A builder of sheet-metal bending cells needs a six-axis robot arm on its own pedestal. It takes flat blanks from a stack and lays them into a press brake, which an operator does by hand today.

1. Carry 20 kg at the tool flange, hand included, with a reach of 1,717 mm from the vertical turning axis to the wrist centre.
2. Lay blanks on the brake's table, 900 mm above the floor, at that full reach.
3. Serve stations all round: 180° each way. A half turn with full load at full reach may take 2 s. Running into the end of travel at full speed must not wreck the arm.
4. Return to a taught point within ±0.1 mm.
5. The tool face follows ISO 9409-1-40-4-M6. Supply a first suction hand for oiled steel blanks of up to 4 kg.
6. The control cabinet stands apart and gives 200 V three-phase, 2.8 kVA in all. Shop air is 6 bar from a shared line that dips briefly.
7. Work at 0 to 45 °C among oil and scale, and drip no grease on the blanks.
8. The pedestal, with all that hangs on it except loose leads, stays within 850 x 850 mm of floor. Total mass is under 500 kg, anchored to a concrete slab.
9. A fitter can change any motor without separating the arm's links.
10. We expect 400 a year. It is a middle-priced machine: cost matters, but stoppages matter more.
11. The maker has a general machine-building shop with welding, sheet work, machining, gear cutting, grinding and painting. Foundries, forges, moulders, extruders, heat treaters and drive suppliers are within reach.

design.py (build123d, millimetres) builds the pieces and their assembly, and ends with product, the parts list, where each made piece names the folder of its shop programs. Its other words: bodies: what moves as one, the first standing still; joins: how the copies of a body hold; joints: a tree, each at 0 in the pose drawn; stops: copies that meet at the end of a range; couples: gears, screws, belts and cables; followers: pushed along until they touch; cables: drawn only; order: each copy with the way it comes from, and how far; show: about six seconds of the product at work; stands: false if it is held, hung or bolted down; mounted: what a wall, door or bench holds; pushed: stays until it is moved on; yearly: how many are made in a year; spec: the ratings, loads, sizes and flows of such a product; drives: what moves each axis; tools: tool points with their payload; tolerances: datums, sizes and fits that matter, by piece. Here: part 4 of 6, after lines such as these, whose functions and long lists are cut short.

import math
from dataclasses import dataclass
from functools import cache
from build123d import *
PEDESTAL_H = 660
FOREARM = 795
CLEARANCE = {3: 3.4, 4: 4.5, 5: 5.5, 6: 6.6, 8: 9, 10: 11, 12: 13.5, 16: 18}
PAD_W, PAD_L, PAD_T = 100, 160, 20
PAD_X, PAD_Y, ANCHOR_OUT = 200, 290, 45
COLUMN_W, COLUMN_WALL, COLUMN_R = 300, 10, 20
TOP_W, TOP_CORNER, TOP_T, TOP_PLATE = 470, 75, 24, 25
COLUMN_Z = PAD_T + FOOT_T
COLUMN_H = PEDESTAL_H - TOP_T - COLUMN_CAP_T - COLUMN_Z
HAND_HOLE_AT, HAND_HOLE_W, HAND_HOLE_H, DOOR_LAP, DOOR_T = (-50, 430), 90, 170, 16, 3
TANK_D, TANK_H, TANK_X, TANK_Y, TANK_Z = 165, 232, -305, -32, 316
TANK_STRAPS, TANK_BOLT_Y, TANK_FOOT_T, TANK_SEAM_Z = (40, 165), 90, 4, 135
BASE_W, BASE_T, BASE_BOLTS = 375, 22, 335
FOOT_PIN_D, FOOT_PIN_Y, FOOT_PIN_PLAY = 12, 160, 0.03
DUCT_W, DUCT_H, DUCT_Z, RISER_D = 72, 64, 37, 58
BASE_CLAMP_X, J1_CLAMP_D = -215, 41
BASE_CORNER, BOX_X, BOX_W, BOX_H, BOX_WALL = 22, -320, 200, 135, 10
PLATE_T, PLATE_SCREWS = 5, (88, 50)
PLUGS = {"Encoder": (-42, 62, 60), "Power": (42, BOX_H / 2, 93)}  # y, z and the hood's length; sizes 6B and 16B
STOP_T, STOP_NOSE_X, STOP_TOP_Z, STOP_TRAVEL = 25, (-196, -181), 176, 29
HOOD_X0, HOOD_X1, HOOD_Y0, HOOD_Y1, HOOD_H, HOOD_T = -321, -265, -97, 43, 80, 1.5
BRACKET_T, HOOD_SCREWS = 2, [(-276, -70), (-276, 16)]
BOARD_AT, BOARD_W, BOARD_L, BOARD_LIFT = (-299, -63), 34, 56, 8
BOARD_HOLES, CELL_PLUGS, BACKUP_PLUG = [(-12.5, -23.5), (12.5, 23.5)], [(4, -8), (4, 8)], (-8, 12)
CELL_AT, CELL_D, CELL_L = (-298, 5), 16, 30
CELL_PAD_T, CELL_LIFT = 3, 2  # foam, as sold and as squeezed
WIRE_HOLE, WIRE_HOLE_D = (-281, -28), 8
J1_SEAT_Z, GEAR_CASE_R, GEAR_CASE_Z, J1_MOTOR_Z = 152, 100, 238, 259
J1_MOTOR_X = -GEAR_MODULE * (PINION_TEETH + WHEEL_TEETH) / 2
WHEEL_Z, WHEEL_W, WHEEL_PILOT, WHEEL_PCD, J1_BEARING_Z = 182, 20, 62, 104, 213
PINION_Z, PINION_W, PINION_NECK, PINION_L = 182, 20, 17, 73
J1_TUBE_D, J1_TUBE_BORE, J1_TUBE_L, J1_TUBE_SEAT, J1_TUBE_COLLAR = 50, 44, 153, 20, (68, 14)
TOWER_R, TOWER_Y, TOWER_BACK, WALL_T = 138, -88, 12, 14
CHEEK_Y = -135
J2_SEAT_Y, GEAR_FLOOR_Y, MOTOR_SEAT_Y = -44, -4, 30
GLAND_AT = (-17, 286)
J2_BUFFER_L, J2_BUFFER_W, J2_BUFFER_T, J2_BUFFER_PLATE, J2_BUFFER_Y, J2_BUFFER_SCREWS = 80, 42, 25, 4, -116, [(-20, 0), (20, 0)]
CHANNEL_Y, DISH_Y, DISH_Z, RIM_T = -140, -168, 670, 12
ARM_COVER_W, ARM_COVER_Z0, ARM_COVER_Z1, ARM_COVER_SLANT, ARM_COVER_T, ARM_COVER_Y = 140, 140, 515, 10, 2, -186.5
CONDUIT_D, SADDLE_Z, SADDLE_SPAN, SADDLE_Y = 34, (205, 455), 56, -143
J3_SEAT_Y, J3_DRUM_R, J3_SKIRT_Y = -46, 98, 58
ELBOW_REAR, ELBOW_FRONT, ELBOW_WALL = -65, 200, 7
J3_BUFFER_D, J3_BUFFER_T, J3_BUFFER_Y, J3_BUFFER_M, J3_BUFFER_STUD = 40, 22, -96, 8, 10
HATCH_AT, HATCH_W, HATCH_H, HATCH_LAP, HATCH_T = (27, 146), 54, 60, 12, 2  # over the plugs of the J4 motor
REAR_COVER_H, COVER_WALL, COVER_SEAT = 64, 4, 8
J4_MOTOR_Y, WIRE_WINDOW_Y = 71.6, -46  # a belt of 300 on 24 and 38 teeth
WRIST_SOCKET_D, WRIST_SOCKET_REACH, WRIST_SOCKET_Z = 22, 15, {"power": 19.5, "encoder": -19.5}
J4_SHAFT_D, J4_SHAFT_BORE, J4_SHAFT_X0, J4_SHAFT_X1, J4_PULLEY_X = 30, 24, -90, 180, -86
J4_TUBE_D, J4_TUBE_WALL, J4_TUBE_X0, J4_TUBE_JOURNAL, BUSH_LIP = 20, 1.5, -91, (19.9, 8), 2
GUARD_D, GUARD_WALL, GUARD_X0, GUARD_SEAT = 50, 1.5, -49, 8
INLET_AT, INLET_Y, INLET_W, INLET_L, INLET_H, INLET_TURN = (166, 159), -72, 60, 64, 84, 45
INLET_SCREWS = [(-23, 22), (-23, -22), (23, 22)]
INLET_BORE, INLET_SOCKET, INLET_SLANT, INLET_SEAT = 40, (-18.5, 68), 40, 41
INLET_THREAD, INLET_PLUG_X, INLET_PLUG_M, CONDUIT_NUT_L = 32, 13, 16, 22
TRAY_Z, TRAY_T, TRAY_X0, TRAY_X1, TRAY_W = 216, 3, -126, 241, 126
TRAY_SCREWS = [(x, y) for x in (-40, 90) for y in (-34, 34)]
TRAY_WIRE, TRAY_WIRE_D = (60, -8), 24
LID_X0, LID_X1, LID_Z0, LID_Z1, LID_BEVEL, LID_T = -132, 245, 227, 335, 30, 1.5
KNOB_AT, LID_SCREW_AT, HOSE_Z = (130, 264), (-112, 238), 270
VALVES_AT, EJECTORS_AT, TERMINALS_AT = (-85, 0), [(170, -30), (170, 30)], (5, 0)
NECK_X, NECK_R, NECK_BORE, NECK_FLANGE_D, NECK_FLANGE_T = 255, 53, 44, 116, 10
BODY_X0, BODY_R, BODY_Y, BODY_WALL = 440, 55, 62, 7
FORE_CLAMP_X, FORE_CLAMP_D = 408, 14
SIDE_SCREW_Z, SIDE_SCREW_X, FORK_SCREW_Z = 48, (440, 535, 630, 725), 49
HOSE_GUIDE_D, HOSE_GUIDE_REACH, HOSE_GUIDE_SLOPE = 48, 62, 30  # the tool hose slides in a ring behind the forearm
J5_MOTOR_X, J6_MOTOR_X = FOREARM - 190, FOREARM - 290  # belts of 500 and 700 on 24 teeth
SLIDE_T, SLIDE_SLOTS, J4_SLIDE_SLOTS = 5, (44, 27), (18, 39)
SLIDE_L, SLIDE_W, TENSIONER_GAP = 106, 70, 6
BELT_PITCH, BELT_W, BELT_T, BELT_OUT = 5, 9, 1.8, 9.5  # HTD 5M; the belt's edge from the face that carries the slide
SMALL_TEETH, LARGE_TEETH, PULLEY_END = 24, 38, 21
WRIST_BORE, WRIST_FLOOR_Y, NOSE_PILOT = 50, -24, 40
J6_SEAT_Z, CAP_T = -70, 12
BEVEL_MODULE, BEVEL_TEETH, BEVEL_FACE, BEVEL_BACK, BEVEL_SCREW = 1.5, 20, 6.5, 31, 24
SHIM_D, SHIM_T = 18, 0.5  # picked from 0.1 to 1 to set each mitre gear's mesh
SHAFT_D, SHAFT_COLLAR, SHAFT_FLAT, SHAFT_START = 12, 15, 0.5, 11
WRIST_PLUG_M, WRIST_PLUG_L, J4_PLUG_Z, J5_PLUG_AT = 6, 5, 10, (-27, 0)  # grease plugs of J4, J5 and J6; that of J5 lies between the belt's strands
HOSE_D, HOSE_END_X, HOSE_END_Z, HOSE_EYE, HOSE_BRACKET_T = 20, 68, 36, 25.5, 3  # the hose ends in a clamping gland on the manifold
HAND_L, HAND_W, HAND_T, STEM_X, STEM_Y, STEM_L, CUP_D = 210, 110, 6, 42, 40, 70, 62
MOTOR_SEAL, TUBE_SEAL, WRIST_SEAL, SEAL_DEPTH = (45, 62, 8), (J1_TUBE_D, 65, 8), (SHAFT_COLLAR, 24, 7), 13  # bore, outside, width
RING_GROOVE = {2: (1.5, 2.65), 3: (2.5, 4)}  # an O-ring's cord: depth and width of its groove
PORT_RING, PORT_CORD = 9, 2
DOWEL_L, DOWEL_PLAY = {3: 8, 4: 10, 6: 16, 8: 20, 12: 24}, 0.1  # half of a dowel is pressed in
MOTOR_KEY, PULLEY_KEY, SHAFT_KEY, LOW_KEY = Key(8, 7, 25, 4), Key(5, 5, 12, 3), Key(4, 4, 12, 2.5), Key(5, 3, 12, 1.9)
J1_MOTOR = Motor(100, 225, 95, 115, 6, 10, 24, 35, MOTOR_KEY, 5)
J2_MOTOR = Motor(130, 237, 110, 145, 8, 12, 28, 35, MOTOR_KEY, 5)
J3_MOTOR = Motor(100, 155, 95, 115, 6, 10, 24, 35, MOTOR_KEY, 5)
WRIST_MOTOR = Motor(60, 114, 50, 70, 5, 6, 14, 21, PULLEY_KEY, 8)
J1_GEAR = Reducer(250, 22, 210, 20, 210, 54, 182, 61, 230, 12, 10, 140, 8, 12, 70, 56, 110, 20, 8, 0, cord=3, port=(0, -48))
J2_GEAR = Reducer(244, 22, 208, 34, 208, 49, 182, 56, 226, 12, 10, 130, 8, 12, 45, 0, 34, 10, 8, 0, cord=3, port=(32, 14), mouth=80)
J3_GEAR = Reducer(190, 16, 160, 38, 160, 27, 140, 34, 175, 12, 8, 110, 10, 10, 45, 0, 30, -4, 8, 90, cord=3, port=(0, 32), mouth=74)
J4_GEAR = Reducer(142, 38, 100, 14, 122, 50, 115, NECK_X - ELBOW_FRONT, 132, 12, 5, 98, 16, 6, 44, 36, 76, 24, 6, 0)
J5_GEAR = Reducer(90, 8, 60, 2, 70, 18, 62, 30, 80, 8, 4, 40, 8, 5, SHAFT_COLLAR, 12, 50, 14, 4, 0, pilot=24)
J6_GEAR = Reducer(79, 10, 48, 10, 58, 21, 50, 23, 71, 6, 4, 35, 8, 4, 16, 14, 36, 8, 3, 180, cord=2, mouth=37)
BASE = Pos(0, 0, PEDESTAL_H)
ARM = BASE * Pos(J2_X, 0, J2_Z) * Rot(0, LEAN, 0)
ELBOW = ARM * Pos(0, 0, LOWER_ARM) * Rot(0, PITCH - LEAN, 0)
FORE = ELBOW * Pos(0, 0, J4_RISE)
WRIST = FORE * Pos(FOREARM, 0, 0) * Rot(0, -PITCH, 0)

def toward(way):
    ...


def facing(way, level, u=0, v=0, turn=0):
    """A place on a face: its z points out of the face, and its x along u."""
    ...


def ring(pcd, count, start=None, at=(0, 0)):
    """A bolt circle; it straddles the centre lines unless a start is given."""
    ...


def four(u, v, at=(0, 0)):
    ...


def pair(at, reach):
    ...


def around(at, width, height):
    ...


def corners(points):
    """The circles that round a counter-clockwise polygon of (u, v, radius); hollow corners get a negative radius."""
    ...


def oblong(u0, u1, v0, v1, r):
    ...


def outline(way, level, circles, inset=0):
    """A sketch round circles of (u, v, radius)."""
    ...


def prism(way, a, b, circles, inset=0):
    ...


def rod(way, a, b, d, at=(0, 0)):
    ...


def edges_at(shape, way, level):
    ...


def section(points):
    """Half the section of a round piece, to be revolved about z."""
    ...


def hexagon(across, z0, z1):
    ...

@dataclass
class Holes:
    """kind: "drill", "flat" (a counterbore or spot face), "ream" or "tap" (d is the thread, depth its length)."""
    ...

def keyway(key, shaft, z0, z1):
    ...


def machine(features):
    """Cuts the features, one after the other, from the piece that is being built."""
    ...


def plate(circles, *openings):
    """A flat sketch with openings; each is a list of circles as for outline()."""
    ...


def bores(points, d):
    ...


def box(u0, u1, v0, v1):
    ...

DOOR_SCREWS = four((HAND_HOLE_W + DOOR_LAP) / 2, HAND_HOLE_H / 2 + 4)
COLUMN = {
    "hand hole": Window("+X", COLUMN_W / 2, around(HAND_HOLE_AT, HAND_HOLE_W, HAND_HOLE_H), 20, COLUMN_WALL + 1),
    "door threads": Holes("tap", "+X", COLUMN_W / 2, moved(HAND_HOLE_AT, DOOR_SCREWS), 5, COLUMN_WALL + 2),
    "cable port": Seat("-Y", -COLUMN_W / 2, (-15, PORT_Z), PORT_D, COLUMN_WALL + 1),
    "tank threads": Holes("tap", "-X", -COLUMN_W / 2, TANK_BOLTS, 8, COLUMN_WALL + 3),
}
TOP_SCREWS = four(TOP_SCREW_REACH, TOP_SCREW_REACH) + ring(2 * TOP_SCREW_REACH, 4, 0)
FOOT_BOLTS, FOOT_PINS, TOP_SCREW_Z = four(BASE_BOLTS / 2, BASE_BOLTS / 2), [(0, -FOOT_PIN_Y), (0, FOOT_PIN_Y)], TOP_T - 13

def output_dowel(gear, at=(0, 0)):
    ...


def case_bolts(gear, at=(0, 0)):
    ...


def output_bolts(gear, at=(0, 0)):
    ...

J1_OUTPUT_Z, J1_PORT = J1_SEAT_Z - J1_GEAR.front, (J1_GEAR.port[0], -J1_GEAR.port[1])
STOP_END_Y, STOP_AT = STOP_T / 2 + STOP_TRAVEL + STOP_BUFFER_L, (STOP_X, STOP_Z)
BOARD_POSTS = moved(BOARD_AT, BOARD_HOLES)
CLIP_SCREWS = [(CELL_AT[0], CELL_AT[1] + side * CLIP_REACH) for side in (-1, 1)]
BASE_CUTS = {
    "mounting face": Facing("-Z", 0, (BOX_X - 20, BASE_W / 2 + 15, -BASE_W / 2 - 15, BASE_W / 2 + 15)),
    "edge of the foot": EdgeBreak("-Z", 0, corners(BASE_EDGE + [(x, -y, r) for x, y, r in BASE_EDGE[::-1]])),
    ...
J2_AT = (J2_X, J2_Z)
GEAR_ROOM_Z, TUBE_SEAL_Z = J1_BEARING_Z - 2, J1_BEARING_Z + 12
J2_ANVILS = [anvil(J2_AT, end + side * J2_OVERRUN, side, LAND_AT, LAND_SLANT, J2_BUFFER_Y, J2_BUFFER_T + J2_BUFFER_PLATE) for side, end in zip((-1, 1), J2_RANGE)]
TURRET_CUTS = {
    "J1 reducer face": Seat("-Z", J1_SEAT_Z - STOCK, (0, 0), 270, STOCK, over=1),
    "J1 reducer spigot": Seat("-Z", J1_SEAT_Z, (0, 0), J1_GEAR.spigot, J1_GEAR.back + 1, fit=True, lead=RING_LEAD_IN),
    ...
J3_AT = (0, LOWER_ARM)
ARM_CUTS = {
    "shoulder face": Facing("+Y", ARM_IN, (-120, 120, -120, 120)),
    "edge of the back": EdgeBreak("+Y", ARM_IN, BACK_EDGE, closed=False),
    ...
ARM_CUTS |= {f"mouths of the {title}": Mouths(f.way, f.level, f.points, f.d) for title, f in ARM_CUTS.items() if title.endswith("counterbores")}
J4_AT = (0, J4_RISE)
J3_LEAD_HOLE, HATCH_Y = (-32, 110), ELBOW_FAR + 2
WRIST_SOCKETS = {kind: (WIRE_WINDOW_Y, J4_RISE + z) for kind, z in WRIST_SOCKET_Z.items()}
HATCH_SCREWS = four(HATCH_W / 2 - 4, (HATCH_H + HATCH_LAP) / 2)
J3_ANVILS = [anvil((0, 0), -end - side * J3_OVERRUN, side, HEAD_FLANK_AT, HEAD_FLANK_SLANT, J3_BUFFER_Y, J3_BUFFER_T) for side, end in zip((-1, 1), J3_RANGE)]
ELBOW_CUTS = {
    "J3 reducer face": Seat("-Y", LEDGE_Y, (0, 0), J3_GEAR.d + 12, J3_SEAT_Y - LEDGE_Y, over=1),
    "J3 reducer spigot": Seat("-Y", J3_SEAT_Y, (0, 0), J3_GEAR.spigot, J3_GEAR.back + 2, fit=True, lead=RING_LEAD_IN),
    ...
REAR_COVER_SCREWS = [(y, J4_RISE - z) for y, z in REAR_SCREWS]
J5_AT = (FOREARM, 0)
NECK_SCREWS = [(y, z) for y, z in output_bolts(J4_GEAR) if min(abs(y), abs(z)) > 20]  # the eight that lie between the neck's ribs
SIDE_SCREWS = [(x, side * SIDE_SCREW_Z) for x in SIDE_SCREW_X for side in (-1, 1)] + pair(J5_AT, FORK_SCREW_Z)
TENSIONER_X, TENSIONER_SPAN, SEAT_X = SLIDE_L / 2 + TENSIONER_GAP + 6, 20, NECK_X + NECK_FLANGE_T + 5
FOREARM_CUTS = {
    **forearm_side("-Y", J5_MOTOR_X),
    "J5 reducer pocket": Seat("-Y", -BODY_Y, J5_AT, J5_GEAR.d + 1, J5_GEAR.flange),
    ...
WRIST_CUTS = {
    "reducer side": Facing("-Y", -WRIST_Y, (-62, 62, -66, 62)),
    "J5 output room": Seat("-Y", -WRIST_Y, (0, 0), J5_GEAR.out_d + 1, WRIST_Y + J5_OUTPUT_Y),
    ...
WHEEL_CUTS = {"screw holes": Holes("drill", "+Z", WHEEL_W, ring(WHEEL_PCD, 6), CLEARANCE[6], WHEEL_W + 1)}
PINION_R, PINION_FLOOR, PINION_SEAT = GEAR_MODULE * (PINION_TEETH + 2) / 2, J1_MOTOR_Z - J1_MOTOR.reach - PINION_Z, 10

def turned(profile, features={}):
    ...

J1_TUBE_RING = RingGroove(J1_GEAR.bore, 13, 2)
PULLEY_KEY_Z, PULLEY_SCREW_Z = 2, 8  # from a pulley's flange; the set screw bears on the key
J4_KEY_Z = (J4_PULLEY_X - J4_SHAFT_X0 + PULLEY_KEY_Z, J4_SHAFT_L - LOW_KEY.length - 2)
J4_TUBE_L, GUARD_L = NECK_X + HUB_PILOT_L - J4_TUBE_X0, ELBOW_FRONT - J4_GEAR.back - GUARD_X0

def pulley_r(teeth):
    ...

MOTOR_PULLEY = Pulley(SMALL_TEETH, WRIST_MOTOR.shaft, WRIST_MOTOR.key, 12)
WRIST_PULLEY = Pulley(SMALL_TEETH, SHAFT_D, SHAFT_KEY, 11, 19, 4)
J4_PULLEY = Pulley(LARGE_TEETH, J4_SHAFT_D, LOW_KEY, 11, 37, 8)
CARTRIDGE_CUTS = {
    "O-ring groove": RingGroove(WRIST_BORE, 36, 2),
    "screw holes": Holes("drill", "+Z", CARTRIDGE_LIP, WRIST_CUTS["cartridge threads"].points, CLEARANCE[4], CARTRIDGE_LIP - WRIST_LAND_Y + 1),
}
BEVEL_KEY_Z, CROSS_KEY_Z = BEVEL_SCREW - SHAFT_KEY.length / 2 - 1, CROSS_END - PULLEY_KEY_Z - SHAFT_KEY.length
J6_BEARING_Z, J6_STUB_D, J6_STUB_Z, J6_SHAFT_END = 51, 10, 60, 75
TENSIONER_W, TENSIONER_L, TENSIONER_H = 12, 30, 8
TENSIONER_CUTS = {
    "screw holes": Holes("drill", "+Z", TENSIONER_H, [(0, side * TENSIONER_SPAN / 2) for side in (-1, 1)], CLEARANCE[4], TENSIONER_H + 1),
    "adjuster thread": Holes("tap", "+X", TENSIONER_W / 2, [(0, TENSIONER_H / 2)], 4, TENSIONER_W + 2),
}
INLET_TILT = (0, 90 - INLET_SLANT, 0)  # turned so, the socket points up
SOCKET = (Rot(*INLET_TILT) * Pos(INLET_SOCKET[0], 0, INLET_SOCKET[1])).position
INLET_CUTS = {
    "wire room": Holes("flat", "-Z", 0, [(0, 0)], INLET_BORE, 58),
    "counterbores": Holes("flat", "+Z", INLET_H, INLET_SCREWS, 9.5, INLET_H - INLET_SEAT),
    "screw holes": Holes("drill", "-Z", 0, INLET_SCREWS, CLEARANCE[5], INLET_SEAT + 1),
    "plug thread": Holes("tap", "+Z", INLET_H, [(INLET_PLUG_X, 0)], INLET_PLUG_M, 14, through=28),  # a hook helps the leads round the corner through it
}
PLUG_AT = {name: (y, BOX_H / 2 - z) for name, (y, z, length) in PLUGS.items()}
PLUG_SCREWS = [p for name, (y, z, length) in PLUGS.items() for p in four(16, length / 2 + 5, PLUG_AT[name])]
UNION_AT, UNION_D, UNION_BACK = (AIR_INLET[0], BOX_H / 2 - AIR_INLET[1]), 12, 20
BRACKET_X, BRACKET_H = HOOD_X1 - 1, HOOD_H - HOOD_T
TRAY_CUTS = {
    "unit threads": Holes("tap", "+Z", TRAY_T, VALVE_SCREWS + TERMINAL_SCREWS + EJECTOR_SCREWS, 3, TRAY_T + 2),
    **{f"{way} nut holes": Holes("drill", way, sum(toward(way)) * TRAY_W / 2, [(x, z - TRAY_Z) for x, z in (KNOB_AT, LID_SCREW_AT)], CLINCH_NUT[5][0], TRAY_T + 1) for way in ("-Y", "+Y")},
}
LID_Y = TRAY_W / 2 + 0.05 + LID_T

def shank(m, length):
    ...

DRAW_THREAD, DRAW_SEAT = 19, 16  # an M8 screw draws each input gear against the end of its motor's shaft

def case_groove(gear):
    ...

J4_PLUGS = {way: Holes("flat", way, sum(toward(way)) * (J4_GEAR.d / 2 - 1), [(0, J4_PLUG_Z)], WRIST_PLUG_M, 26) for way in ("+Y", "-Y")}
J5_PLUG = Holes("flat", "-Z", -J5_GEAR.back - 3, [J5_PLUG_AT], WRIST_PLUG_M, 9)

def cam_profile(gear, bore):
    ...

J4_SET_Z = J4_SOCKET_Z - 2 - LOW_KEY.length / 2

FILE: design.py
def make_j6_wave_generator():
    """Its bore has a flat, and a screw draws its floor against the end of the shaft."""
    start, floor, r = J6_STUB_Z + J6_SEAT_Z + 0.5, J6_SHAFT_END + J6_SEAT_Z, J6_STUB_D / 2
    with BuildPart() as part:
        revolve(section([(CLEARANCE[4] / 2, floor), (r, floor), (r, start, 0.3), (J6_GEAR.hub / 2, start), *cam_profile(J6_GEAR, CLEARANCE[4])]), Axis.Z)
        add(prism("Z", start + 3, floor, box(r - SHAFT_FLAT + 0.02, r + 1, -3, 3)))
    return part.part


def make_bevel_gear():
    """A stock mitre gear; the apex of its cone is the origin."""
    m, r = BEVEL_MODULE, BEVEL_MODULE * BEVEL_TEETH / 2
    cone, s = r * math.sqrt(2), math.sqrt(0.5)
    toe, root = 1 - BEVEL_FACE / cone, 1.25 * m
    involute = lambda radius: math.tan(a := math.acos(min(cone * math.cos(math.radians(20)) / radius, 1))) - a
    half = lambda h: (cone + h) * ((math.pi * m / 2 - 0.15) / (2 * cone) + involute(cone) - involute(cone + h))
    flank = [(h, half(h)) for h in (-root - 0.4, -0.8 * m, -0.3 * m, 0.15 * m, 0.6 * m, 0.95 * m)]
    heel = [Vector(r + h * s, side * w, r - h * s) for side in (1, -1) for h, w in flank[::side]]
    tooth = Solid.make_loft([Wire.make_polygon(heel), Wire.make_polygon([p * toe for p in heel])], ruled=True)
    foot = (r - root * s, r + root * s)
    with BuildPart() as part:
        revolve(section([(SHAFT_D / 2 + 0.01, SHAFT_START), (foot[0] * toe - 1.5, SHAFT_START), (foot[0] * toe + 0.1, foot[1] * toe - 0.2), (foot[0] + 0.1, foot[1] + 0.1), (12, foot[1] + 2),
                         (12, BEVEL_BACK - 1), (SHIM_D / 2, BEVEL_BACK - 1), (SHIM_D / 2, BEVEL_BACK), (SHAFT_D / 2 + 0.01, BEVEL_BACK, 0.3)]), Axis.Z)
        add([Rot(0, 0, 360 * (k + 0.25) / BEVEL_TEETH) * tooth for k in range(BEVEL_TEETH)])
        add([keyway(SHAFT_KEY, SHAFT_D, SHAFT_START, BEVEL_BACK), rod("X", 0, 13, 4, (0, BEVEL_SCREW))], mode=Mode.SUBTRACT)
    return part.part


def make_belt(centres, teeth):
    pulleys = [(0, 0, pulley_r(SMALL_TEETH) + 0.02), (centres, 0, pulley_r(teeth) + 0.02)]
    with BuildPart() as part:
        extrude(outline("Z", 0, pulleys, -BELT_T), BELT_W, (0, 0, 1))
        extrude(outline("Z", 0, pulleys), BELT_W, (0, 0, 1), mode=Mode.SUBTRACT)
    return part.part


def make_hex_plug(m, length, across, high):
    with BuildPart() as part:
        revolve(section([*shank(m, length), (0.6 * across, 0), (0.6 * across, 1.5), (0, 1.5)]), Axis.Z)
        add(hexagon(across - 2, 1, high))
    return part.part


def make_socket_plug(m, length, d, key):
    with BuildPart() as part:
        revolve(section([*shank(m, length), (d / 2, 0), (d / 2, 3, 0.5), (0, 3)]), Axis.Z)
        add(hexagon(key, 0.3, 3), mode=Mode.SUBTRACT)
    return part.part


def make_grease_nipple():
    """DIN 71412 A."""
    with BuildPart() as part:
        revolve(section([*shank(WRIST_PLUG_M, WRIST_PLUG_L), (2.4, 3), (2.4, 6), (3.25, 7), (3.25, 8), (2, 10), (0, 10)]), Axis.Z)
        add(hexagon(7, 0, 3))
    return part.part


CLAMP_STUD, HOSE_GUIDE_STUD = 12, 16


def make_cable_clamp(bore, reach, m, stud=0):
    """A cushioned clamp or a lined ring round a bundle along x, so far from the foot of its spacer; the spacer is tapped, or has a stud of that length."""
    wall, half = (4, 7) if bore > 20 else (3, 5)
    with BuildPart() as part:
        add([rod("X", -half, half, bore + 2 * wall, (0, reach)), hexagon(2 * m, 0, reach - bore / 2 - wall - 2), rod("Z", 0, reach, 1.5 * m)])
        add(rod("X", -half, half, bore, (0, reach)), mode=Mode.SUBTRACT)
        add(rod("Z", -stud if stud else 2.5 * m, 0, m), mode=Mode.ADD if stud else Mode.SUBTRACT)
    return part.part


def make_tube_bush(bore, d, lip):
    """It lines the mouth of a tube, and rounds its edge."""
    r = bore / 2 + 0.1  # the plastic is pressed in by 0.2 on the diameter
    with BuildPart() as part:
        revolve(outline("Y", 0, corners([(r - 1, -8, 0.3), (r, -8, 0.3), (r, 0, 0), (d / 2, 0, 0), (d / 2, lip, 0.5), (r - 1, lip, 0.65 * lip)])), Axis.Z)
    return part.part


def make_j2_buffer():
    """Urethane on a steel plate; its screws sit on the plate, at the foot of two wells."""
    high = J2_BUFFER_PLATE + J2_BUFFER_T
    with BuildPart() as part:
        extrude(outline("Z", 0, oblong(*around((0, 0), J2_BUFFER_L, J2_BUFFER_W), 3)), high, (0, 0, 1))
        fillet(edges_at(part.part, "Z", high), 2)
        machine({"wells": Holes("flat", "+Z", high, J2_BUFFER_SCREWS, 11.5, J2_BUFFER_T), "screw holes": Holes("flat", "+Z", high, J2_BUFFER_SCREWS, CLEARANCE[6], high)})
    return part.part


def make_j3_buffer():
    return turned([*shank(J3_BUFFER_M, J3_BUFFER_STUD), (J3_BUFFER_D / 2, 0), (J3_BUFFER_D / 2, J3_BUFFER_T, 2), (0, J3_BUFFER_T)])


FITTING_H = 24


def make_air_fitting():
    with BuildPart() as part:
        revolve(section([(1.2, -5), (2.5, -5), (2.5, 0), (4.8, 0), (4.8, FITTING_H - 3), (3.5, FITTING_H - 3), (3.5, FITTING_H - 1.5), (5, FITTING_H - 1.5), (5, FITTING_H), (1.2, FITTING_H)]), Axis.Z)
        add(hexagon(10, 0, 8) - rod("Z", 0, 8, 2.4))
    return part.part


def make_air_union():
    """A bulkhead union, with a push-in socket on each side of the plate."""
    r = UNION_D / 2
    with BuildPart() as part:
        revolve(section([(2, -UNION_BACK), (r - 1, -UNION_BACK), (r - 1, -14), (r, -14), (r, FITTING_H - 8), (r - 1, FITTING_H - 8), (r - 1, FITTING_H), (2, FITTING_H)]), Axis.Z)
        add(hexagon(17, 0, 5) - rod("Z", 0, 5, 4))
    return part.part


def make_grommet(hole, wall, bore):
    r = hole / 2
    return turned([(bore / 2, -wall - 1.5), (r + 1, -wall - 1.5, 0.8), (r + 1, -wall), (r, -wall), (r, 0), (r + 3, 0), (r + 3, 3, 1.5), (bore / 2, 3)])


def make_air_tank():
    r, foot = TANK_D / 2, -COLUMN_W / 2 - TANK_X
    shell = corners([(0, 0, 0), (r, 0, 42), (r, TANK_H, 42), (0, TANK_H, 0)])
    with BuildPart() as part:
        revolve(outline("Y", 0, shell), Axis.Z)
        revolve(outline("Y", 0, [(r - 2.5, TANK_SEAM_Z, 4)]), Axis.Z)  # girth seam
        for z in TANK_STRAPS:
            add(prism("X", foot - TANK_FOOT_T, foot, oblong(-TANK_BOLT_Y - 10, TANK_BOLT_Y + 10, z - 15, z + 15, 4)))
            add([prism("Y", y - 2, y + 2, box(50, foot - 1, z - 15, z + 15)) for y in (-42, 42)])
            add([rod("X", foot - 10, foot, CLEARANCE[8], (y, z)) for y in (-TANK_BOLT_Y, TANK_BOLT_Y)], mode=Mode.SUBTRACT)
        add([rod("Z", TANK_H - 1, TANK_H + 14, 20), rod("Z", -12, 1, 16), rod("X", -r - 16, -r + 2, 18, (0, TANK_H / 2))])  # outlet, drain cock and inlet
        revolve(outline("Y", 0, corners([(0, 3, 0), (r - 3, 3, 39), (r - 3, TANK_H - 3, 39), (0, TANK_H - 3, 0)])), Axis.Z, mode=Mode.SUBTRACT)
        add([rod("Z", TANK_H - 5, TANK_H + 14, 5), rod("X", -r - 16, -r + 5, 6, (0, TANK_H / 2))], mode=Mode.SUBTRACT)
    return part.part


SOCKET_H, SOCKET_BACK, PLUG_H, PLUG_OUTLET_Z, PLUG_GLAND = 26, 14, 86, 62, 18
CONTACT_GRIP = 0.02  # a side


def make_socket(name):
    half = PLUGS[name][2] / 2
    with BuildPart() as part:
        extrude(outline("Z", 0, oblong(-22, 22, -half - 11, half + 11, 5)), 4, (0, 0, 1))
        extrude(outline("Z", 0, oblong(-20, 20, 1 - half, half - 1, 6)), SOCKET_H, (0, 0, 1))
        extrude(outline("Z", 0, oblong(-17, 17, 5 - half, half - 5, 3)), SOCKET_BACK, (0, 0, -1))
        add(Holes("flat", "+Z", 4, four(16, half + 5), CLEARANCE[4], 4).solids(), mode=Mode.SUBTRACT)
        extrude(outline("Z", SOCKET_H, oblong(-16, 16, 6 - half, half - 6, 3)), 14, (0, 0, -1), mode=Mode.SUBTRACT)
    return part.part


def make_plug(name):
    half = PLUGS[name][2] / 2
    with BuildPart() as part:
        extrude(outline("X", -21, corners([(-half, 0, 0), (half, 0, 0), (half, PLUG_H, 8), (28 - half, PLUG_H, 12), (-half, 52, 14)])), 42, (1, 0, 0))
        extrude(outline("Z", 0, [(u, v, r + CONTACT_GRIP) for u, v, r in oblong(-16, 16, 6 - half, half - 6, 3)]), 13, (0, 0, -1))
        add(rod("Y", half - 2, half + PLUG_GLAND, 32, (0, PLUG_OUTLET_Z)))  # gland
        add([prism("X", x - 1.5, x + 1.5, oblong(12 - half, half - 12, 2, 16, 5)) for x in (-22, 22)])  # latch levers
    return part.part


# The leads of the J5 and J6 motors part behind the rear cover, so that the J4 belt comes off: power at one socket, and the encoders at another.
def make_wrist_socket():
    r = WRIST_SOCKET_D / 2 - 0.1
    with BuildPart() as part:
        revolve(section([(7.5, -10), (r, -10, 0.5), (r, 12), (9, 12, 0.5), (9, 4), (7.5, 4)]), Axis.Z)
        extrude(plate(oblong(-11.5, 11.5, -WRIST_SOCKET_REACH - 4, WRIST_SOCKET_REACH + 4, 4), [(0, 0, 10)], *bores(pair((0, 0), WRIST_SOCKET_REACH), CLEARANCE[3])), 3, (0, 0, 1))
    return part.part


def make_wrist_plug():
    r, nose = WRIST_SOCKET_D / 2, 9 + CONTACT_GRIP
    return turned([(7.5, 5), (nose, 5, 0.5), (nose, 12), (r, 12), (r, 25, 1), (7.5, 25)])


def make_cell_pad():
    with BuildPart() as part:
        Box(CELL_L - 2, 2 * CELL_D - 2, CELL_PAD_T, align=(Align.CENTER, Align.CENTER, Align.MIN))
    return part.part


def make_cell():
    return turned([(0, 0), (CELL_D / 2, 0, 1), (CELL_D / 2, CELL_L, 1), (0, CELL_L)])


def make_board_post():
    with BuildPart() as part:
        add([hexagon(5.5, 0, BOARD_LIFT), rod("Z", -8, 0, 3)])
        add(rod("Z", BOARD_LIFT - 6, BOARD_LIFT, 3), mode=Mode.SUBTRACT)
    return part.part


GLAND_H, GLAND_REACH = 29, 30


def make_conduit_elbow():
    with BuildPart() as part:
        extrude(outline("Z", 0, [(0, -29, 7), (0, 0, 25), (0, 29, 7), (0, 0, 25)]), 4, (0, 0, 1))
        revolve(outline("Y", 0, corners([(0, 0, 0), (22, 0, 0), (22, GLAND_H + 22, 20), (0, GLAND_H + 22, 0)])), Axis.Z)
        add(rod("X", 0, GLAND_REACH, 42, (0, GLAND_H)))
        add([rod("Z", 0, GLAND_H + 6, 36), rod("X", 0, GLAND_REACH, CONDUIT_D + 1, (0, GLAND_H))], mode=Mode.SUBTRACT)
        revolve(outline("Z", 4, [(0, 0, CONDUIT_D / 2)]), Axis((GLAND_H - 4, 0, 4), (0, 1, 0)), 90, mode=Mode.SUBTRACT)
        add(Holes("flat", "+Z", 4, pair((0, 0), 29), CLEARANCE[5], 4).solids(), mode=Mode.SUBTRACT)
    return part.part


CONDUIT_STUD, CONDUIT_STOP = 11, 5


def make_conduit_fitting():
    """Its claws lock in the corrugations and its nut closes a seal round the conduit; an insert behind them takes the pull off the leads."""
    bore, grip = 13.5, CONDUIT_D / 2 - 0.2
    with BuildPart() as part:
        revolve(section([(bore, -CONDUIT_STUD), (INLET_THREAD / 2, -CONDUIT_STUD, 0.6), (INLET_THREAD / 2, 0), (19, 0), (19, 7), (22, 7, 1), (22, CONDUIT_NUT_L, 2), (grip, CONDUIT_NUT_L, 1),
                         (grip, CONDUIT_STOP), (bore, CONDUIT_STOP)]), Axis.Z)
        add(hexagon(41, 0, 5) - rod("Z", 0, 5, 2 * bore))
    return part.part


def make_saddle():
    r, high = CONDUIT_D / 2 - 0.2, CONDUIT_D + SADDLE_Y - CHANNEL_Y  # it nips the conduit
    with BuildPart() as part:
        add([prism("Z", 0, 2, oblong(-SADDLE_SPAN / 2 - 8, SADDLE_SPAN / 2 + 8, -8, 8, 3)), prism("Y", -8, 8, corners([(-r - 2, 0, 0), (r + 2, 0, 0), (r + 2, high + 2, r + 1.9), (-r - 2, high + 2, r + 1.9)]))])
        add(prism("Y", -8, 8, corners([(-r, 0, 0), (r, 0, 0), (r, high, r - 0.1), (-r, high, r - 0.1)])), mode=Mode.SUBTRACT)
        add([rod("Z", 0, 2, CLEARANCE[5], (side * SADDLE_SPAN / 2, 0)) for side in (-1, 1)], mode=Mode.SUBTRACT)
    return part.part


UNIT_FOOT = 5


def make_unit(width, reach, blocks):
    """A pneumatic or electric unit on a foot with two screw holes; blocks are (x0, x1, y0, y1, height)."""
    with BuildPart() as part:
        extrude(outline("Z", 0, oblong(-width / 2, width / 2, -reach - 6, reach + 6, 2)), UNIT_FOOT, (0, 0, 1))
        add([prism("Z", 1, high, oblong(*area, 1.5)) for *area, high in blocks])
        add([rod("Z", 0, UNIT_FOOT, CLEARANCE[3], p) for p in pair((0, 0), reach)], mode=Mode.SUBTRACT)
    return part.part


def make_valve_manifold():
    return make_unit(60, 42, [(-30, 30, -35, 35, 24), *[(-28, 26, y - 7.5, y + 7.5, 58) for y in (-25.5, -8.5, 8.5, 25.5)]])


def make_ejector():
    return make_unit(20, 38, [(-10, 10, -31, 31, 40), (-9, 9, -4, 26, 66)])


def make_terminal_strip():
    return make_unit(35, 42, [(-17, 17, -35, 35, 18), *[(-15, 15, y - 3, y + 3, 38) for y in range(-28, 29, 7)]])


def make_lid_knob():
    return turned([*shank(5, 8), (12, 0), (12, 12, 3), (0, 12)])


HOSE_GLAND_L = 26


def make_hose_gland():
    """Its cap nut closes a ring of claws and a seal on the hose."""
    grip = HOSE_D / 2 - 0.4
    with BuildPart() as part:
        revolve(section([(10.5, -11), (12.5, -11), (12.5, 0), (15, 0), (15, HOSE_GLAND_L, 3), (grip, HOSE_GLAND_L, 1), (grip, 10), (10.5, 10)]), Axis.Z)
        add(hexagon(32, 0, 7) - rod("Z", 0, 7, 21))
    return part.part


def make_signal_module():
    with BuildPart() as part:
        extrude(outline("Z", 0, oblong(-20, 20, -12, 12, 2)), 14, (0, 0, 1))
        add(Holes("flat", "+Z", 14, [(-11, 0), (11, 0)], 6, 4).solids() + Holes("flat", "+Z", 14, [(-11, 0), (11, 0)], CLEARANCE[3], 14).solids(), mode=Mode.SUBTRACT)
    return part.part


STEM_PORT_Z = 44


def make_cup_stem():
    """The cup snaps over the barb of its nipple."""
    nipple = [(4, STEM_L), (4, STEM_L + 5), (4.6, STEM_L + 5), (4.6, STEM_L + 5.6), (3.4, STEM_L + 7.5), (1.5, STEM_L + 7.5)]
    with BuildPart() as part:
        revolve(section([(0, -14), (5, -14, 0.6), (5, 0), (8.5, 0), (8.5, 30), (5, 31), (5, 38), (7, 38), (7, 52), (6, 52), (6, STEM_L), *nipple, (1.5, STEM_PORT_Z - 2), (0, STEM_PORT_Z - 2)]), Axis.Z)
        add(hexagon(19, 0, 6))
        add(rod("X", -8, 0, 2.5, (0, STEM_PORT_Z)), mode=Mode.SUBTRACT)
    return part.part


def make_suction_cup():
    r = CUP_D / 2
    return turned([(3.85, 0), (8, 0), (8.5, 7), (r - 6, 11), (r, 16), (r - 1, 16), (r - 7, 12.5), (6.5, 11), (6.5, 5), (3.85, 5)])


# ================================================================ where each copy sits, and on which body
# Cap screws are of class 12.9; those that go into aluminium, or bear on it, are tightened as class 8.8, and run 2 diameters deep or more where they carry the arm.
# All screws and set screws go in with medium thread locker; the screws of pinion and input gears, and the plugs, with thread sealant. The output faces of J5 and J6 are bedded in flange sealant.
FITTED, SCREWS, KEYS, RINGS, DOWELS = {}, {}, {}, {}, {}
FLIP = Rot(180, 0, 0)


def fit(name, body, *places):
    FITTED.setdefault(name, []).extend((body, place) for place in places)


def screw(name, body, size, frame, places):
    """size: (standard, thread, length, and a captive washer if it has one); places: where the heads bear, in the frame."""
    SCREWS[name] = size
    fit(name, body, *(frame * place for place in places))


def cap(m, length):
    return "ISO4762", m, length


def button(m, length):
    return "ISO7380", m, length


def on(points, z=0):
    return [Pos(u, v, z) for u, v in points]


def fit_key(name, body, frame, key, shaft, z):
    KEYS[name] = key
    fit(name, body, frame * Pos(shaft / 2 - key.sunk, 0, z))


def set_screw(name, body, frame, key, shaft, z, length):
    """It bears on the key, and so takes up the key's play and holds the hub in its place."""
    screw(name, body, ("ISO4026", 4, length), frame, [facing("+X", key.top(shaft) + length, 0, z)])


def fit_ring(name, body, frame, groove):
    RINGS[name] = groove.root, groove.cord
    fit(name, body, frame * Pos(0, 0, groove.z))


def fit_dowel(name, body, d, *places):
    """places: on the joint's face."""
    DOWELS[name] = d
    fit(name, body, *(place * Pos(0, 0, -DOWEL_L[d] / 2) for place in places))


def fit_motor(axis, body, place, motor, turn=0):
    for piece in ("motor", "brake", "encoder"):
        fit(f"{axis} {piece}", body, place * Rot(0, 0, turn))
    fit(f"{axis} rotor", f"{axis} rotor", place)
    fit_key(f"{axis} key", f"{axis} rotor", place, motor.key, motor.shaft, motor.key_z)


def fit_reducer(axis, gear, case, output, input_name, turn=0):
    """case and output: the body and the place of each."""
    fit(f"{axis} reducer case", *case)
    fit(f"{axis} reducer output", *output)
    fit(f"{axis} {input_name}", f"{axis} rotor" if axis in ("J2", "J3") else f"{axis} input", case[1] * Rot(0, 0, turn))
    body, face = output[0], output[1] * Pos(0, 0, gear.front)
    fit_dowel(f"{axis} dowel", body, gear.dowel, face * Pos(*output_dowel(gear)[0]))
    if gear.cord:
        fit_ring(f"{axis} O-ring", *case, case_groove(gear))
    if gear.port:
        RINGS[f"{axis} port ring"] = PORT_RING, PORT_CORD
        fit(f"{axis} port ring", body, face * Pos(*gear.port, RING_GROOVE[PORT_CORD][0] / 2))


def fit_bearing(name, inner, outer, *places):
    fit(f"{name} inner ring", inner, *places)
    fit(f"{name} outer ring", outer, *places)


def fit_cycloidal(axis, gear, motor, case, output, motor_place, lengths):
    """A cycloidal reducer with its seals, screws and dowel, and its keyed motor. Grease goes in through the output, and out on the motor's side."""
    body, place = case
    fit_reducer(axis, gear, case, output, "input gear", 180 * (axis != "J1"))
    screw(f"{axis} case screw", body, cap(gear.screw, lengths[0]), place, on(case_bolts(gear), gear.flange))
    fit_motor(axis, body, motor_place, motor, -90 * (axis == "J1"))  # the plugs of J1 point away from the harness on the axis
    fit(f"{axis} lip seal", body, motor_place * Pos(0, 0, SEAL_DEPTH) * FLIP)
    screw(f"{axis} motor screw", body, cap(motor.screw, lengths[1]), motor_place * FLIP, on(ring(motor.pcd, 4), motor.flange))
    if axis != "J1":
        screw(f"{axis} draw screw", f"{axis} rotor", cap(8, 30), motor_place, [Pos(0, 0, motor.reach + DRAW_SEAT)])


def fit_belt_drive(axis, body, face, slots):
    """A motor on its slide, with its pulley and belt; face lies on the casting, and its x points to the driven pulley. The motor's plugs are turned toward their hatch or window."""
    motor, place, pulley = WRIST_MOTOR, face * Rot(0, 0, 180 * (axis != "J5")), PULLEY_END - MOTOR_PULLEY.length
    fit_motor(axis, body, place, motor)
    fit("J4 motor slide" if axis == "J4" else "Motor slide", body, face)
    screw(f"{axis} motor screw", body, cap(5, 12), place * FLIP, on(ring(motor.pcd, 4), motor.flange))
    screw(f"{axis} slide screw", body, cap(4, 12), face, on(four(*slots), SLIDE_T))
    fit("Motor pulley", f"{axis} rotor", place * Pos(0, 0, pulley))
    set_screw(f"{axis} motor set screw", f"{axis} rotor", place, motor.key, motor.shaft, pulley + PULLEY_SCREW_Z, 6)
    fit(f"{axis} belt", body, face * Pos(0, 0, BELT_OUT))


def fit_pulley(axis, name, body, place, pulley):
    fit(name, body, place)
    fit_key(f"{axis} pulley key", body, place, pulley.key, pulley.bore, PULLEY_KEY_Z)
    set_screw(f"{axis} pulley set screw", body, place, pulley.key, pulley.bore, PULLEY_SCREW_Z, 8)


def fit_bevel(name, body, place):
    fit(f"{name} bevel gear", body, place)
    fit("Gear shim", body, place * Pos(0, 0, BEVEL_BACK))
    fit_key(f"{name} gear key", body, place, SHAFT_KEY, SHAFT_D, BEVEL_KEY_Z)
    set_screw(f"{name} gear set screw", body, place, SHAFT_KEY, SHAFT_D, BEVEL_SCREW, 4)


# pedestal
COLUMN_AT, TOP, TANK = Pos(0, 0, COLUMN_Z), Pos(0, 0, PEDESTAL_H - TOP_T), Pos(TANK_X, TANK_Y, TANK_Z)
DOOR, WASHER_M16 = COLUMN_AT * facing("+X", COLUMN_W / 2, *HAND_HOLE_AT), (30, 3)
PADS = [Pos(x, y, 0) * Rot(0, 0, 180 * (y < 0)) for x, y in four(PAD_X, PAD_Y)]
fit("Floor pad", "ground", *PADS)
fit("Anchor bolt", "ground", *(pad * Pos(0, ANCHOR_OUT, PAD_T) for pad in PADS))
fit("Foot plate", "ground", Pos(0, 0, PAD_T))
fit("Column", "ground", COLUMN_AT)
fit("Column door", "ground", DOOR)
screw("Door screw", "ground", button(5, 12), DOOR, on(DOOR_SCREWS, DOOR_T))
fit("Column cap", "ground", COLUMN_AT * Pos(0, 0, COLUMN_H))
fit("Top plate", "ground", TOP)
screw("Top plate screw", "ground", cap(12, 30), TOP, on(TOP_SCREWS, TOP_SCREW_Z))
fit_dowel("Foot dowel", "ground", FOOT_PIN_D, *(BASE * p for p in on(FOOT_PINS)))
fit("Port grommet", "ground", COLUMN_AT * facing("-Y", -COLUMN_W / 2, *COLUMN["cable port"].at))
fit("Air tank", "ground", TANK)
screw("Tank bolt", "ground", cap(8, 12), COLUMN_AT, COLUMN["tank threads"].places(TANK_FOOT_T))

# base
PANEL, SHELF = BASE * facing("-X", BOX_X, 0, BOX_H / 2), BASE * Pos(0, 0, BOX_H)
SOCKETS = {name: PANEL * Pos(*at, PLATE_T) for name, at in PLUG_AT.items()}
BOARD = SHELF * Pos(*BOARD_AT, BRACKET_T + BOARD_LIFT)
fit("Base", "ground", BASE)
fit("Foot washer", "ground", *(BASE * p for p in on(FOOT_BOLTS, BASE_T - 1)))
screw("Foot bolt", "ground", cap(16, 45), BASE, on(FOOT_BOLTS, BASE_T - 1 + WASHER_M16[1]))
fit("Base grease plug", "ground", BASE * BASE_CUTS["J1 plug thread"].places()[0])
fit("Stop slider", "J1 stop", BASE * facing("-Y", STOP_T / 2, *STOP_AT))
fit("Stop rod", "ground", BASE * facing("-Y", STOP_END_Y, *STOP_AT))
screw("Stop rod screw", "ground", (*cap(10, 30), (30, 2.5)), BASE, BASE_CUTS["stop stub hole"].places())
fit("Stop buffer", "ground", BASE * facing("+Y", -STOP_END_Y, *STOP_AT), BASE * facing("-Y", STOP_END_Y, *STOP_AT))
BASE_CLAMP_REACH, J1_GUIDE_REACH, FORE_CLAMP_REACH = BOX_W / 2 - 12, -TOWER_Y - WALL_T, BODY_Y - BODY_WALL - 1
fit("Base clamp", "ground", BASE * facing("-Y", BASE_CLAMP_REACH, BASE_CLAMP_X, DUCT_Z))
screw("Base clamp screw", "ground", cap(6, 30), BASE, BASE_CUTS["clamp screw hole"].places())
fit("Connector plate", "ground", PANEL)
screw("Connector plate screw", "ground", cap(5, 12), PANEL, on(four(*PLATE_SCREWS), PLATE_T))
for name, place in SOCKETS.items():
    fit(f"{name} socket", "ground", place)
    fit(f"{name} plug", "ground", place * Pos(0, 0, SOCKET_H))
screw("Socket screw", "ground", cap(4, 8), PANEL, on(PLUG_SCREWS, PLATE_T + 4))
fit("Air inlet", "ground", PANEL * Pos(*UNION_AT, PLATE_T))
fit("Air inlet nut", "ground", PANEL * Pos(*UNION_AT) * FLIP)
fit("Earth lug", "ground", BASE * BASE_CUTS["earth thread"].places()[0])
screw("Earth screw", "ground", cap(6, 10), BASE, BASE_CUTS["earth thread"].places(1))
fit("Battery grommet", "ground", SHELF * Pos(*WIRE_HOLE))
fit("Battery bracket", "ground", SHELF)
fit("Hood nut", "ground", *(SHELF * p * FLIP for p in on(HOOD_SCREWS, BRACKET_H - BRACKET_T)))
fit("Cell pad", "ground", SHELF * Pos(*CELL_AT, BRACKET_T))
fit("Board post", "ground", *(SHELF * p for p in on(BOARD_POSTS, BRACKET_T)))
fit("Battery board", "ground", BOARD)
screw("Board screw", "ground", cap(3, 6), BOARD, on(BOARD_HOLES, 1.6))
fit("Backup cell", "ground", *(SHELF * facing("+X", CELL_AT[0] - CELL_L / 2, y, BRACKET_T + CELL_LIFT + CELL_D / 2) for x, y in pair(CELL_AT, CELL_D / 2)))
fit("Battery clip", "ground", SHELF * Pos(*CELL_AT, BRACKET_T + CELL_LIFT + CELL_D))
screw("Clip screw", "ground", cap(4, 10), SHELF, on(CLIP_SCREWS, BRACKET_T + 1))
fit("Battery hood", "ground", SHELF * Pos(0, 0, BRACKET_H))
screw("Hood screw", "ground", button(4, 6), SHELF, on(HOOD_SCREWS, HOOD_H))

# J1 and the turret
J1_MOTOR_AT, GLAND = BASE * facing("-Z", J1_MOTOR_Z, J1_MOTOR_X, 0), BASE * facing("-Y", CHEEK_Y, *GLAND_AT, 30)
fit("Turret", "turret", BASE)
J1_FACE, J1_TUBE_AT = BASE * facing("-Z", J1_SEAT_Z), BASE * Pos(0, 0, J1_OUTPUT_Z)
fit_cycloidal("J1", J1_GEAR, J1_MOTOR, ("turret", J1_FACE), ("ground", J1_FACE), J1_MOTOR_AT, (40, 20))
screw("J1 output screw", "ground", cap(12, 45), BASE, BASE_CUTS["J1 screw holes"].places())
fit("Centre gear", "J1 input", BASE * Pos(0, 0, WHEEL_Z))
screw("Centre gear screw", "J1 input", cap(6, 28), BASE * Pos(0, 0, WHEEL_Z), WHEEL_CUTS["screw holes"].places())
fit_bearing("Centre gear bearing", "J1 input", "turret", BASE * Pos(0, 0, J1_BEARING_Z))
fit("Pinion", "J1 rotor", BASE * Pos(J1_MOTOR_X, 0, PINION_Z))
screw("Pinion screw", "J1 rotor", cap(8, 45), BASE, [facing("-Z", PINION_Z + PINION_SEAT, J1_MOTOR_X, 0)])
fit("J1 cable tube", "ground", J1_TUBE_AT)
fit_ring("J1 tube O-ring", "ground", J1_TUBE_AT, J1_TUBE_RING)
fit("J1 tube seal", "turret", BASE * Pos(0, 0, TUBE_SEAL_Z))
fit("J1 tube bush", "ground", J1_TUBE_AT * facing("-Z", -J1_TUBE_COLLAR[1]), J1_TUBE_AT * facing("+Z", J1_TUBE_L))
for name, place in zip(("Turret guide", "Turret clamp"), TURRET_CUTS["guide and clamp threads"].places()):
    fit(name, "turret", BASE * place * Rot(0, 0, 90))
fit("Turret grease plug", "turret", *(BASE * p for name in ("J1 plug threads", "J2 plug threads") for p in TURRET_CUTS[name].places()))
fit("J2 buffer", "turret", *(BASE * seat for seat in J2_ANVILS))
screw("J2 buffer screw", "turret", button(6, 12), BASE, [seat * p for seat in J2_ANVILS for p in on(J2_BUFFER_SCREWS, J2_BUFFER_PLATE)])
fit("Conduit elbow", "turret", GLAND)
screw("Conduit elbow screw", "turret", cap(5, 10), GLAND, on(pair((0, 0), 29), 4))

# J2 and the lower arm
J2_MOTOR_AT = BASE * facing("-Y", MOTOR_SEAT_Y, *J2_AT, 180)
fit_cycloidal("J2", J2_GEAR, J2_MOTOR, ("turret", BASE * facing("-Y", J2_SEAT_Y, *J2_AT)), ("lower arm", ARM * facing("-Y", J2_SEAT_Y)), J2_MOTOR_AT, (40, 25))
fit("Lower arm", "lower arm", ARM)
screw("J2 output screw", "lower arm", cap(12, 55), ARM, ARM_CUTS["J2 screw holes"].places())
screw("J3 output screw", "lower arm", cap(10, 40), ARM, ARM_CUTS["J3 screw holes"].places())
fit("Arm grease plug", "lower arm", *(ARM * p for name in ("plug threads", "shoulder plug thread") for p in ARM_CUTS[name].places()))
fit("Gauge plug", "lower arm", ARM * ARM_CUTS["gauge thread"].places()[0])

fit("Conduit saddle", "lower arm", *(ARM * facing("-Y", SADDLE_Y, 0, z) for z in SADDLE_Z))
screw("Saddle screw", "lower arm", cap(5, 10), ARM, ARM_CUTS["saddle threads"].places(2))
fit("Arm cover", "lower arm", ARM * facing("-Y", ARM_COVER_Y))
screw("Arm cover screw", "lower arm", (*button(6, 12), (18, 1.6)), ARM, ARM_CUTS["cover threads"].places(ARM_COVER_T))

# J3 and the elbow
J3_MOTOR_AT, INLET = ELBOW * facing("-Y", MOTOR_SEAT_Y, 0, 0, 180), ELBOW * facing("-Y", INLET_Y, *INLET_AT, INLET_TURN)
REAR, HATCH = ELBOW * facing("-X", ELBOW_REAR, *J4_AT), ELBOW * facing("+Y", HATCH_Y, *HATCH_AT)
CONDUIT_FITTING = INLET * Rot(*INLET_TILT).inverse() * Pos(SOCKET.X, 0, SOCKET.Z)
fit("Elbow housing", "elbow", ELBOW)
fit_cycloidal("J3", J3_GEAR, J3_MOTOR, ("elbow", ELBOW * facing("-Y", J3_SEAT_Y)), ("lower arm", ARM * facing("-Y", J3_SEAT_Y, *J3_AT)), J3_MOTOR_AT, (35, 25))
fit("J3 buffer", "elbow", *(ELBOW * seat for seat in J3_ANVILS))
fit("Elbow hatch", "elbow", HATCH)
screw("Hatch screw", "elbow", cap(4, 10), HATCH, on(HATCH_SCREWS, HATCH_T))
fit("Elbow grommet", "elbow", ELBOW * ELBOW_CUTS["valve wire hole"].places()[0])
fit("Elbow grease plug", "elbow", *(ELBOW * p for p in ELBOW_CUTS["J3 plug threads"].places()))
fit("Lead grommet", "elbow", ELBOW * ELBOW_CUTS["J3 lead hole"].places()[0])
fit("Conduit inlet", "elbow", INLET)
screw("Inlet screw", "elbow", cap(5, 50), INLET, on(INLET_SCREWS, INLET_SEAT))
fit("Conduit fitting", "elbow", CONDUIT_FITTING)
fit("Inlet plug", "elbow", INLET * INLET_CUTS["plug thread"].places()[0])
for kind, at in WRIST_SOCKETS.items():
    socket = ELBOW * facing("-X", ELBOW_REAR, *at)
    fit(f"Wrist {kind} socket", "elbow", socket)
    screw("Wrist socket screw", "elbow", cap(3, 8), socket, on(pair((0, 0), WRIST_SOCKET_REACH), 3))
    fit(f"Wrist {kind} plug", "elbow", socket)
fit("Rear cover", "elbow", REAR)
screw("Rear cover screw", "elbow", cap(4, 16), REAR, on(REAR_COVER_SCREWS, COVER_SEAT))

# J4
J4_FACE, HUB_AT, J4_SHAFT_AT = (FORE * facing("+X", x) for x in (ELBOW_FRONT, NECK_X, J4_SHAFT_X0))
J4_MOTOR_AT = REAR * Pos(J4_MOTOR_Y, 0, 0) * Rot(0, 0, 180)
fit_reducer("J4", J4_GEAR, ("elbow", J4_FACE), ("forearm", J4_FACE), "wave generator")
screw("J4 case screw", "elbow", cap(5, 50), J4_FACE, on(case_bolts(J4_GEAR), J4_GEAR.flange))
fit("J4 grease plug", "elbow", *(J4_FACE * plug.places()[0] for plug in J4_PLUGS.values()))
fit("J4 drive shaft", "J4 input", J4_SHAFT_AT)
fit_key("J4 shaft key", "J4 input", J4_SHAFT_AT, LOW_KEY, J4_SHAFT_D, J4_KEY_Z[1])
set_screw("J4 shaft set screw", "J4 input", J4_FACE, LOW_KEY, J4_SHAFT_D, J4_SET_Z, 5)
fit("J4 shaft guard", "elbow", FORE * facing("+X", GUARD_X0))
fit_bearing("J4 shaft bearing", "J4 input", "elbow", FORE * facing("+X", ELBOW_REAR))
fit_pulley("J4", "J4 pulley", "J4 input", FORE * facing("+X", J4_PULLEY_X), J4_PULLEY)
fit_belt_drive("J4", "elbow", J4_MOTOR_AT, J4_SLIDE_SLOTS)
fit("J4 hub", "forearm", HUB_AT)
fit("J4 cable tube", "forearm", FORE * facing("+X", J4_TUBE_X0))
fit_bearing("J4 tube bearing", "forearm", "J4 input", J4_SHAFT_AT)
fit("Tube bush", "forearm", FORE * facing("-X", J4_TUBE_X0), FORE * facing("+X", J4_TUBE_X0 + J4_TUBE_L))

# valve box
TRAY = ELBOW * Pos(0, 0, TRAY_Z)
HOSE_GLAND = ELBOW * facing("+X", TRAY_X1, 0, HOSE_Z)
fit("Valve tray", "elbow", TRAY)
fit("Lid nut", "elbow", *(TRAY * p * FLIP for way in ("-Y", "+Y") for p in TRAY_CUTS[f"{way} nut holes"].places(-TRAY_T)))
fit("Tray grommet", "elbow", TRAY * Pos(*TRAY_WIRE, TRAY_T))
screw("Tray screw", "elbow", cap(6, 12), TRAY, on(TRAY_SCREWS, TRAY_T))
fit("Valve manifold", "elbow", TRAY * Pos(*VALVES_AT, TRAY_T))
fit("Terminal strip", "elbow", TRAY * Pos(*TERMINALS_AT, TRAY_T))
fit("Vacuum ejector", "elbow", *(TRAY * p * Rot(0, 0, 90) for p in on(EJECTORS_AT, TRAY_T)))
screw("Unit screw", "elbow", cap(3, 8), TRAY, TRAY_CUTS["unit threads"].places(UNIT_FOOT))
fit("Hose gland", "elbow", HOSE_GLAND)
fit("Gland nut", "elbow", HOSE_GLAND * Pos(0, 0, -TRAY_T) * FLIP)
fit("Valve lid", "elbow", ELBOW * Pos(0, 0, LID_Z1 - LID_T))
fit("Lid knob", "elbow", *(ELBOW * facing(way, sum(toward(way)) * LID_Y, *KNOB_AT) for way in ("-Y", "+Y")))
screw("Lid screw", "elbow", button(5, 8), ELBOW, [facing(way, sum(toward(way)) * LID_Y, *LID_SCREW_AT) for way in ("-Y", "+Y")])

# forearm, with the J5 belt on the near side and the J6 belt on the far side
NEAR, FAR = FORE * facing("-Y", -BODY_Y), FORE * facing("+Y", BODY_Y)
HOSE_GUIDE_AT = (SIDE_SCREW_X[-1], -SIDE_SCREW_Z)  # its stud takes the place of a screw of the far cover
fit("Forearm", "forearm", FORE)
screw("Forearm screw", "forearm", (*cap(6, 20), (12, 1.6)), FORE, [facing("+X", NECK_X + NECK_FLANGE_T, *p) for p in NECK_SCREWS])
fit("Forearm clamp", "forearm", FORE * facing("-Y", FORE_CLAMP_REACH, FORE_CLAMP_X, 0))
screw("Forearm clamp screw", "forearm", cap(4, 16), FORE, FOREARM_CUTS["clamp screw hole"].places())
for axis, side, x, shaft in (("J5", NEAR, J5_MOTOR_X, "J5 input"), ("J6", FAR, J6_MOTOR_X, "J6 cross shaft")):
    fit_belt_drive(axis, "forearm", side * Pos(x, 0, 0), SLIDE_SLOTS)
    block, pulley = side * Pos(x + TENSIONER_X, 0, 0), side * Pos(FOREARM, 0, PULLEY_END) * FLIP
    fit("Belt tensioner", "forearm", block)
    screw(f"{axis} tensioner screw", "forearm", cap(4, 16), block, TENSIONER_CUTS["screw holes"].places())
    screw(f"{axis} adjuster screw", "forearm", cap(4, 25), side, [facing("+X", x + SLIDE_L / 2 + 25, 0, TENSIONER_H / 2)])
    fit_pulley(axis, "Wrist pulley", shaft, pulley, WRIST_PULLEY)
    fit("Side cover", "forearm", side)
    screw("Side cover screw", "forearm", cap(4, 16), side, on([at for at in SIDE_SCREWS if side is NEAR or at != HOSE_GUIDE_AT], COVER_SEAT))
HOSE_GUIDE = FAR * Pos(*HOSE_GUIDE_AT, COVER_SEAT) * Rot(0, 0, HOSE_GUIDE_SLOPE)
fit("Hose guide", "forearm", HOSE_GUIDE)

# J5 and the wrist
J5_FACE, CROSS, DOWN = FORE * facing("+Y", -BODY_Y, *J5_AT), FORE * facing("+Y", 0, *J5_AT), WRIST * FLIP
WRIST_FAR = WRIST * facing("+Y", 0)
fit_reducer("J5", J5_GEAR, ("forearm", J5_FACE), ("wrist", WRIST_FAR * Pos(0, 0, -BODY_Y)), "wave generator")
fit("J5 grease plug", "forearm", J5_FACE * J5_PLUG.places()[0])
screw("J5 case screw", "forearm", cap(4, 16), J5_FACE * FLIP, on(case_bolts(J5_GEAR)))
fit("Wrist body", "wrist", WRIST)
fit("Wrist grease plug", "wrist", WRIST * WRIST_CUTS["grease plug thread"].places()[0])
fit("Wrist grease nipple", "wrist", WRIST * WRIST_CUTS["grease nipple thread"].places()[0])
screw("J5 output screw", "wrist", cap(5, 16), WRIST_FAR, on(output_bolts(J5_GEAR), WRIST_FLOOR_Y))
fit("Bearing cartridge", "wrist", WRIST_FAR)
fit_ring("Cartridge O-ring", "wrist", WRIST_FAR, CARTRIDGE_CUTS["O-ring groove"])
